Our laboratory customers boil, reflux and distil batches of up to 5 litres, with a condenser or stirrer and a second fitting in place at once.
We need a two-neck round-bottom flask for them, with one upright centre neck and one side neck.

1. Volume is 2,000 a year. Works cost should be at most 70 euros each.
2. It holds 5 litres below the side opening, with the contents visible all round.
3. It sits in the customers' heating mantles, which have a half-round bowl 240 mm across. Height is at most 360 mm, to go upright in their sterilisers.
4. Both necks take ASTM E676 24/40 cones: mouth 24 mm, small end 20 mm, length 40 mm, taper 1:10 on the diameter. Size 24 joint clips must hook under each rim; they need a rim 30 to 38 mm across and a ledge of at least 1.5 mm.
5. Fittings up to 80 mm across stand on both necks together, with at least 25 mm between them for fingers. The side fitting leans no more than 20° from upright, so that a dropping funnel still runs properly.
6. A straight thermometer through the side neck still dips into the liquid when it is only 10 mm deep.
7. A padded clamp holds the centre neck. Its jaws are 15 mm wide and open to 70 mm.
8. It works at atmospheric pressure and under full vacuum, from -80 to 250 °C. It meets water, ethanol, acetone and bleach, and is steam-sterilised at 121 °C.
9. Half full, it may be tipped level while held only by a fitting clipped into the centre neck. The side neck takes a 20 N sideways push at its mouth.
10. Empty mass is at most 1.25 kg, since it is lifted by hand.

We make laboratory ware. The works has kilns, grinding and polishing, flame benches, a hot shop with presses and blowing moulds, glass lathes, enamel printing and a small machine shop. Suppliers provide tube and rod in several glasses, moulds, polymer and metal fittings, and packaging.

## Design

**What the loads come to**

Five litres of water weigh 49 N and the empty flask about 10.7 N. That makes 59.7 N full and 35 N half full. Three cases matter:

- full vacuum, 0.1 MPa on the outside
- 35 N hanging level from the centre joint
- 20 N across the side mouth

Glass fails in tension from scratches, so I allow about 7 MPa of tension.

**Which glass**

Acetone, 250 °C and visible contents point to glass. For comparison, I take 40 K across the wall, with stress = EαΔT / 2(1−ν).

| Option | Thermal stress | Verdict |
|---|---|---|
| Soda-lime | about 16 MPa | Over the allowance |
| Fused silica | very low | Stock and hot working cost too much for a 70 euro flask |
| Borosilicate 3.3 | about 5 MPa | Chosen |

Every piece is of the same glass, so the seams carry no expansion mismatch.

**A bulb between 5 litres and a 240 mm bowl**

A sphere holding exactly 5 litres is 212 mm across inside, but it would be full to the crown with no room for a side opening. I use 235 mm outside, which leaves 2.5 mm all round in the bowl. With a 2.5 mm wall the sphere holds 6.4 litres. Five litres then stand 164 mm above the bottom, and the side opening starts at about 180 mm.

Under vacuum the wall sees pr/2t = 0.1 × 117.5 / 5 = 2.4 MPa of compression. The shell weighs 4π × 116² × 2.5 mm³ × 2.23 g/cm³, or about 0.95 kg. A 3.5 mm wall would bring the shell alone to 1.3 kg, over the limit for the whole flask.

**Keeping two fittings apart**

The side neck has to separate two 80 mm fittings without leaning past 20°.

| Side neck | At the brief's limits | Verdict |
|---|---|---|
| Upright | Needs 105 mm between axes; a 27 mm stem then reaches 118.5 mm, beyond the bulb's 117.5 mm radius | Cannot join all round |
| Aimed at the bulb's centre, 20° lean | Even with the centre mouth at the 360 mm limit, only 5 mm is left between the fittings | No room for fingers |
| Leaning 16°, axis 55 mm beside the bulb's centre | 32 mm between fittings | Chosen |

The side mouth is 101 mm off the flask's axis and 271 mm high. Its rim stays inside the bulb's outline. A thermometer on the neck's axis touches down 25 mm from the lowest point and only 3 mm above it.

**A centre neck that can carry the flask**

The simple choice is a narrow socket fused straight to the bulb. The alternative is a wide neck with a shoulder up to the socket. With the seam 254 mm high, half full and level, it carries 35 N × 0.137 m = 4.8 N·m. A 28 mm tube with a 20 mm bore would see 3.0 MPa in a hand-made seam. A 60 mm neck with a 4 mm wall sees 0.5 MPa.

I take the wide neck. It also gives the clamp about 19.5 mm of straight glass, with over 45 mm free between it and the side socket.

The height limit leaves 125 mm above the bulb, and the neck uses 85 mm. That is enough to put the seam 26 mm below the tapered bore, which keeps the flame off the taper.

The highest stress moves to the waist under the socket. Half full, 35 N × 0.162 m = 5.7 N·m bends it. Someone will forget and tip a full flask this way too, and then it is 59.7 N × 0.162 m = 9.7 N·m. The curve of the waist raises the plain bending stress an estimated 1.9 times. A 4 mm waist, 28.3 mm outside and 20 mm inside, has a section modulus of 1,680 mm³ and would reach 11 MPa with the full flask.

I make the waist 6.5 mm thick, about 32.7 mm outside. There 9.7 N·m / 2,950 mm³ = 3.3 MPa, or an estimated 6.3 MPa at the curve, still to be tested. Half full it is 3.7 MPa. Under the rim the socket wall stays 4 mm, since 6.5 mm there would leave the clip no ledge. An R10 waist, a 6.5 mm shoulder wall and an R18 curve lead into the neck.

**Stopping the cone on its taper only**

Both bores follow the standard, with a 0.5 mm lead-in. Below the 40 mm ground length each bore runs straight for a moment, then curves outward at R10. The cone's tip therefore lands on nothing, and the grinding tool has a run-out.

The half angle is 2.9°. With greased glass at a friction of about 0.2 the joint holds itself: after a 15 N push it parts at about 9 N. The rims are 35 mm across on the centre and 32 mm on the side, with ledges of about 1.9 mm for the clip.

**The side root**

The side socket carries less, so its wall is 2.5 mm. Its stem flares by 10° a side, from 27 mm at the end of the taper to 36.5 mm where the axis meets the seam. That doubles the section modulus there against a straight 27 mm stem, from about 1,080 to 2,150 mm³.

The seam sits on a low lip raised from the bulb. It is tilted 35° from square to the stem, more than the bulb's surface at 28°. This keeps it above the R6 blend on the inboard side, where the blend climbs highest. The same R6 inside and out leaves the root thicker than the wall.

**How each piece is made at 2,000 a year**

A mould that included the side neck could not let the glass turn, and would leave parting lines. A plain round blank needs one simple mould. I grind the sockets loose, before fusing: a spoiled bore then costs a socket and not a flask, and nobody has to swing a 235 mm bulb on a grinding spindle. Both choices serve the price.

| Piece | Material | Process | What it asks of the shape |
|---|---|---|---|
| Bulb | Borosilicate glass 3.3 | Blown in a turning mould, annealed, cracked off; side opening blown out in the flame | Round blank, generous radii, wall thickening into the neck |
| Centre socket | Borosilicate glass 3.3 | 60 × 4 mm tube necked down and tooled on the glass lathe, annealed, bore ground | Run-out below the taper; end equal to the bulb's neck |
| Side socket | Borosilicate glass 3.3 | Tube tooled and flared on the glass lathe, annealed, ground, foot trimmed at a slant | Foot matching the lip's outline and wall |

No finished parts are bought. Tube and the mould come from suppliers; clips, clamps and mantles are the customer's.

**Order of assembly**

1. Wash the bulb and gauge both ground sockets.
2. Chuck and preheat the bulb.
3. Fuse the centre socket to the wide neck from the tailstock.
4. Hold the side socket in an angle jig and fuse it to the lip.
5. Anneal the whole flask once and inspect it for strain.
6. Gauge the bores again, leak-test, wash and pack.

**Check against the brief**

| Need | Verdict |
|---|---|
| 1. 2,000 a year, 70 euros | Not costed; one round mould and loose grinding serve it, but the works cost of a flask, rejects included, must be worked out before release |
| 2. 5 litres below the side opening, visible | Met: level about 15 mm under the opening; clear glass |
| 3. 240 mm bowl; 360 mm high | Met: 235 mm; 320 mm |
| 4. 24/40 cones and clips | Met: standard bores; rims 35 and 32 mm, ledges over 1.8 mm |
| 5. 25 mm between fittings; 20° lean | Met: 32 mm; 16° |
| 6. Thermometer wet at 10 mm depth | Met: it touches down about 3 mm above the lowest point |
| 7. Clamp, 15 mm jaws opening to 70 mm | Met: 60 mm neck, about 19.5 mm straight |
| 8. Vacuum, heat and liquids | Glass suits the range and liquids; vacuum and thermal shock at the seams and the thick waist to be tested |
| 9. Half full and level; 20 N on the side mouth | To be tested: estimated 3.7 MPa at the waist, under 4 MPa at the side root |
| 10. 1.25 kg | Met: 1.09 kg |

**Weak spots**

- A full flask held level by its centre joint reaches an estimated 6.3 MPa at the waist, close to the 7 MPa I allow. It must be tipped with a hand under the bulb. Since someone will forget, the waist must be tested under this load before release, and for thermal shock, which thicker glass bears less well.
- The side root bears only about 3 N·m, so long fittings there need their own clamp.
- There is no overpressure rating, and one neck stays vented during heating.

design.py (build123d, millimetres) builds the pieces and their assembly, and ends with product, the parts list, where each made piece names the folder of its shop programs. Its other words: bodies: what moves as one, the first standing still; joins: how the copies of a body hold; order: each copy with the way it comes from, and how far; stands: false if it is held, hung or bolted down; carries: the load of its use; yearly: how many are made in a year; spec: the ratings, loads, sizes and flows of such a product.

FILE: design.py
"""Two-neck round-bottom flask, 5000 mL: a blown bulb with two ready-ground 24/40 sockets fused on by their shanks."""
from math import cos, radians, sqrt, tan

from build123d import *


GLASS = "borosilicate glass 3.3"
HEIGHT = 320

# Bulb
BULB_R = 235 / 2
WALL = 2.5  # of sphere and side stem
NECK_R = 60 / 2
NECK_WALL = 4  # a blown neck stays heavier than its sphere
NECK_BLEND = 8

# Sockets: the bores are ASTM E676 24/40, tapered 1:10 on the diameter; lengths count from the mouth
MOUTH_R = 24 / 2
GROUND_L = 40
TAPER = 1 / 10
LEAD_IN = 0.5
RUN_OUT_R = 10  # the bore curves away under the ground zone, so that a cone's tip hangs free
BEVEL_W, BEVEL_H = 1.5, 2  # tooled facet round the top of the bead
LEDGE = 1  # drop of the bead's underside, where a size 24 joint clip hooks
BEAD_ROUND = 1

# Centre socket: its shank is the heavy shoulder of the wide neck
CENTRE_WALL, CENTRE_BEAD_R, CENTRE_BEAD_H = 4, 35 / 2, 9
WAIST_L = 44
WAIST_WALL = 6.5  # the wall grows from the bead down, to bear a full flask held level
WAIST_BLEND = 10
SHOULDER_SLOPE = 38
SHOULDER_R = 18
SHOULDER_WALL, SHOULDER_INNER_R = 6.5, 12  # the glass gathers as it is necked down
CENTRE_L = 66  # to the fused seam in the wide neck

# Side socket: its shank is the flared stem
SIDE_X, SIDE_Z = 101, 271  # centre of the mouth
SIDE_LEAN = 16
SIDE_WALL, SIDE_BEAD_R, SIDE_BEAD_H = 2.5, 32 / 2, 7
STEM_R = 27 / 2  # at the end of the ground zone
STEP_L, STEP_BLEND = 37.5, 6  # the outside swells from socket to stem
EASE_FROM, EASE_TO = 42, 52  # the bore widens later and more gently
STEM_FLARE = 10  # degrees a side
STEM_L = 95  # of the untrimmed cone, to inside the bulb
STEM_BLEND = 6  # one radius all round the hand-worked root
SIDE_L, MITRE = 67, 35  # to the fused seam at the root, and its slant

THROAT_R = MOUTH_R - GROUND_L * TAPER / 2
WAIST_R = THROAT_R + WAIST_WALL
NECK_BORE_R = NECK_R - NECK_WALL
NECK_TOP = HEIGHT - CENTRE_L
CENTRE_MOUTH = Location((0, 0, HEIGHT))
SIDE_MOUTH = Location((SIDE_X, 0, SIDE_Z), (0, SIDE_LEAN, 0))
SIDE_FOOT = Location((0, 0, -SIDE_L), (0, MITRE, 0))
SIDE_SEAM = Plane(SIDE_MOUTH * SIDE_FOOT)


def bore_r(depth):
    return MOUTH_R - depth * TAPER / 2


def stem_r(depth, inset=0):
    return STEM_R + (depth - GROUND_L) * tan(radians(STEM_FLARE)) - inset / cos(radians(STEM_FLARE))


def shoulder_z(r, inset=0):
    return -WAIST_L - (r - WAIST_R) * tan(radians(SHOULDER_SLOPE)) - inset / cos(radians(SHOULDER_SLOPE))


def bead(radius, height, wall):
    corners = [(radius - BEVEL_W, 0), (radius, -BEVEL_H), (radius, LEDGE - height), (bore_r(height) + wall, -height)]
    return [(r, z, BEAD_ROUND) for r, z in corners]


# Socket sections, from the mouth down to the end of the shank: (r, z) or (r, z, corner radius)
LIP = (MOUTH_R + LEAD_IN, 0)
GROUND = [(bore_r(LEAD_IN), -LEAD_IN), (THROAT_R, -GROUND_L)]
CENTRE_OUTSIDE = [*bead(CENTRE_BEAD_R, CENTRE_BEAD_H, CENTRE_WALL), (WAIST_R, -WAIST_L, WAIST_BLEND),
                  (NECK_R, shoulder_z(NECK_R), SHOULDER_R), (NECK_R, -CENTRE_L)]
CENTRE_INSIDE = [(THROAT_R, shoulder_z(THROAT_R, SHOULDER_WALL), RUN_OUT_R),
                 (NECK_BORE_R, shoulder_z(NECK_BORE_R, SHOULDER_WALL), SHOULDER_INNER_R), (NECK_BORE_R, -CENTRE_L)]
SIDE_OUTSIDE = [*bead(SIDE_BEAD_R, SIDE_BEAD_H, SIDE_WALL), (bore_r(STEP_L) + SIDE_WALL, -STEP_L, STEP_BLEND),
                (STEM_R, -GROUND_L, STEP_BLEND), (stem_r(STEM_L), -STEM_L)]
SIDE_INSIDE = [(THROAT_R, -EASE_FROM, RUN_OUT_R), (stem_r(EASE_TO, WALL), -EASE_TO, RUN_OUT_R), (stem_r(STEM_L, WALL), -STEM_L)]


def bulb_section(inset, neck_r):
    """Half section of the sphere, inset from the outside, and of the wide neck."""
    ball = BULB_R - inset
    root = (neck_r, BULB_R + sqrt(ball**2 - neck_r**2))
    with BuildSketch(mode=Mode.PRIVATE) as section:
        with BuildLine():
            ThreePointArc((0, inset), (ball, BULB_R), root)
            Polyline(root, (neck_r, NECK_TOP), (0, NECK_TOP), (0, inset))
        make_face()
        fillet(section.vertices().sort_by_distance(root)[0], NECK_BLEND + inset)
    return section.sketch


def bulb_form(inset, neck_r):
    """The solid bulb with the side stem's root; one blend radius inside and out leaves the root thicker than the wall."""
    with BuildPart(mode=Mode.PRIVATE) as form:
        with BuildSketch(Plane.YZ):
            add(bulb_section(inset, neck_r))
        revolve(axis=Axis.Z)
        with Locations(Plane(SIDE_MOUTH).offset(-GROUND_L)):
            Cone(stem_r(STEM_L, inset), stem_r(GROUND_L, inset), STEM_L - GROUND_L, align=(Align.CENTER, Align.CENTER, Align.MAX))
        fillet(form.edges().filter_by(GeomType.BSPLINE), STEM_BLEND)
    return form.part


def make_bulb():
    """Sphere and wide neck, with a low lip round the side opening."""
    with BuildPart() as bulb:
        add(bulb_form(0, NECK_R))
        add(bulb_form(WALL, NECK_BORE_R), mode=Mode.SUBTRACT)
        split(bisect_by=SIDE_SEAM, keep=Keep.BOTTOM)
    return bulb.part


def socket(outside, inside):
    """A beaded socket round the ground bore, in one with its shank."""
    corners = [LIP, *outside, *inside[::-1], *GROUND[::-1]]
    with BuildPart(mode=Mode.PRIVATE) as part:
        with BuildSketch(Plane.XZ) as section:
            with BuildLine():
                Polyline([corner[:2] for corner in corners], close=True)
            make_face()
            for r, z, radius in (corner for corner in corners if len(corner) == 3):
                fillet(section.vertices().sort_by_distance((r, z))[0], radius)
        revolve(axis=Axis.Z)
    return part.part


def make_centre_socket():
    return socket(CENTRE_OUTSIDE, CENTRE_INSIDE)


def make_side_socket():
    with BuildPart() as side:
        add(socket(SIDE_OUTSIDE, SIDE_INSIDE))
        split(bisect_by=Plane(SIDE_FOOT), keep=Keep.TOP)
    return side.part


if __name__ == "__main__":
    assembly = Compound(children=[
        Location() * make_bulb(),  # Bulb-1
        CENTRE_MOUTH * make_centre_socket(),  # Centre socket-1
        SIDE_MOUTH * make_side_socket(),  # Side socket-1
    ])

# Handling: N against mm, or N mm against degrees for twisting and pouring
NECK_GRIP = [0, -NECK_R, NECK_TOP - NECK_BLEND]
EMPTY_N = 10.7
WATER_N = 49  # 5 litres
HALF_N, FULL_N = EMPTY_N + WATER_N / 2, EMPTY_N + WATER_N
LIFT = 150
SIDE_PUSH_N = 20  # a hand that steadies a fitting
SEAT_N = 15
FRICTION = 0.2  # lightly greased ground glass
GRIP_N = SEAT_N / (FRICTION + TAPER / 2)  # between the ground faces
PULL_N = round(GRIP_N * (FRICTION - TAPER / 2))
TWIST = round(GRIP_N * FRICTION * bore_r(GROUND_L / 2))
SEAT_CONE = [[0, 0], [GROUND_L - 1, 1], [GROUND_L, SEAT_N]]
FREE_CONE = [[0, PULL_N], [1, 1], [GROUND_L, 0.5]]
CONE = "NS 24/40 cone"

product = {
    "name": "Two-neck round-bottom flask, 5000 mL, 24/40",
    "yearly": 2000,
    "pieces": {
        "Bulb": {"folder": "bulb", "material": GLASS, "finish": "clear"},
        "Centre socket": {"folder": "centre_socket", "material": GLASS, "finish": "clear", "inside": "frosted glass"},
        "Side socket": {"folder": "side_socket", "material": GLASS, "finish": "clear", "inside": "frosted glass"},
    },
    "bodies": {"flask": ["Bulb-1", "Centre socket-1", "Side socket-1"]},
    # One butt seam a neck, fused in the flame clear of the finished bore; the whole flask is then annealed once
    "joins": [["Centre socket-1", "Bulb-1", "weld"], ["Side socket-1", "Bulb-1", "weld"]],
    "order": [
        {"put": ["Bulb-1"]},
        {"put": ["Centre socket-1"], "from": [0, 0, 1], "travel": 30},
        {"put": ["Side socket-1"], "from": Plane(SIDE_MOUTH).z_dir, "travel": 30},
    ],
    "stands": False,  # it lies in a cork ring or mantle, with a clamp on the wide neck
    "carries": [{"on": ["Bulb-1"], "newtons": WATER_N}],
    "spec": {
        "size": [2 * BULB_R, 2 * BULB_R, HEIGHT],
        "grams": 1095,
        # Hung full by the centre joint, held level by it half full, and a push across the side mouth
        "loads": [{"on": "Centre socket-1", "newtons": FULL_N, "way": [0, 0, 1], "at": CENTRE_MOUTH.position},
                  {"on": "Centre socket-1", "newtons": HALF_N, "way": [1, 0, 0], "at": [0, 0, BULB_R]},
                  {"on": "Side socket-1", "newtons": SIDE_PUSH_N, "way": Plane(SIDE_MOUTH).x_dir, "at": SIDE_MOUTH.position}],
        "mates": [["Centre socket-1", "NS 24/40 socket"], ["Side socket-1", "NS 24/40 socket"]],
        "wetted": ["Bulb-1", "Centre socket-1", "Side socket-1"],
        "meets": ["water", "ethanol", "acetone", "bleach", "autoclave"],
        "range_c": [-80, 250],
        "flows": [{"of": "air", "bar": 0, "bore": 19,
                   "in": Plane(SIDE_MOUTH).offset(-SIDE_BEAD_H).origin, "out": [0, 0, HEIGHT - CENTRE_BEAD_H]}],
        "acts": [
            {"act": "lift", "mate": "cork ring", "grip": "Bulb-1", "at": NECK_GRIP,
             "by": ["weight"], "curve": [[0, EMPTY_N], [LIFT, EMPTY_N]], "source": "worked"},
            {"act": "ground joint, seat the centre cone", "mate": CONE, "hold": "Centre socket-1", "at": CENTRE_MOUTH.position,
             "by": ["Centre socket-1", "grease"], "curve": SEAT_CONE, "source": "estimated: a light push of 5 to 20 N"},
            {"act": "ground joint, seat the side cone", "mate": CONE, "hold": "Side socket-1", "at": SIDE_MOUTH.position,
             "by": ["Side socket-1", "grease"], "curve": SEAT_CONE, "source": "estimated: a light push of 5 to 20 N"},
            {"act": "twist a cone to spread its grease", "mate": CONE, "hold": "Centre socket-1", "at": CENTRE_MOUTH.position,
             "by": ["Centre socket-1", "grease"], "curve": [[0, 0], [5, TWIST], [180, TWIST]], "source": "worked, friction guessed"},
            # The clip is not part of the flask; its arms resist as they spread over the socket
            {"act": "push a clip on under the bead", "mate": "joint clip 24", "hold": "Centre socket-1", "at": [0, -CENTRE_BEAD_R, HEIGHT - CENTRE_BEAD_H],
             "by": ["Centre socket-1", "spreading of the mate"], "curve": [[0, 0], [12, 15], [20, -3], [25, 0]], "source": "guessed"},
            {"act": "ground joint, pull a cone out", "mate": CONE, "hold": "Centre socket-1", "at": CENTRE_MOUTH.position,
             "by": ["Centre socket-1", "grease"], "curve": FREE_CONE, "source": "worked, friction guessed"},
            # The charged flask takes both hands: one round the wide neck, one under the bulb
            {"act": "lift the full flask", "mate": "cork ring", "grip": "Bulb-1", "hold": "Bulb-1", "at": NECK_GRIP,
             "by": ["weight", "liquid"], "curve": [[0, FULL_N], [LIFT, FULL_N]], "source": "worked"},
            {"act": "lift the half-full flask", "mate": "cork ring", "grip": "Bulb-1", "hold": "Bulb-1", "at": NECK_GRIP,
             "by": ["weight", "liquid"], "curve": [[0, HALF_N], [LIFT, HALF_N]], "source": "worked"},
            # Half full, side neck uppermost; the other hand, under the bulb, takes the moment about the wide neck
            {"act": "pour", "mate": "beaker 5000 ml", "grip": "Bulb-1", "hold": "Bulb-1", "at": NECK_GRIP,
             "by": ["weight"], "curve": [[0, 0], [30, 2200], [60, 3700], [90, 4300], [120, 1400], [170, 200]], "source": "worked"},
        ],
    },
}
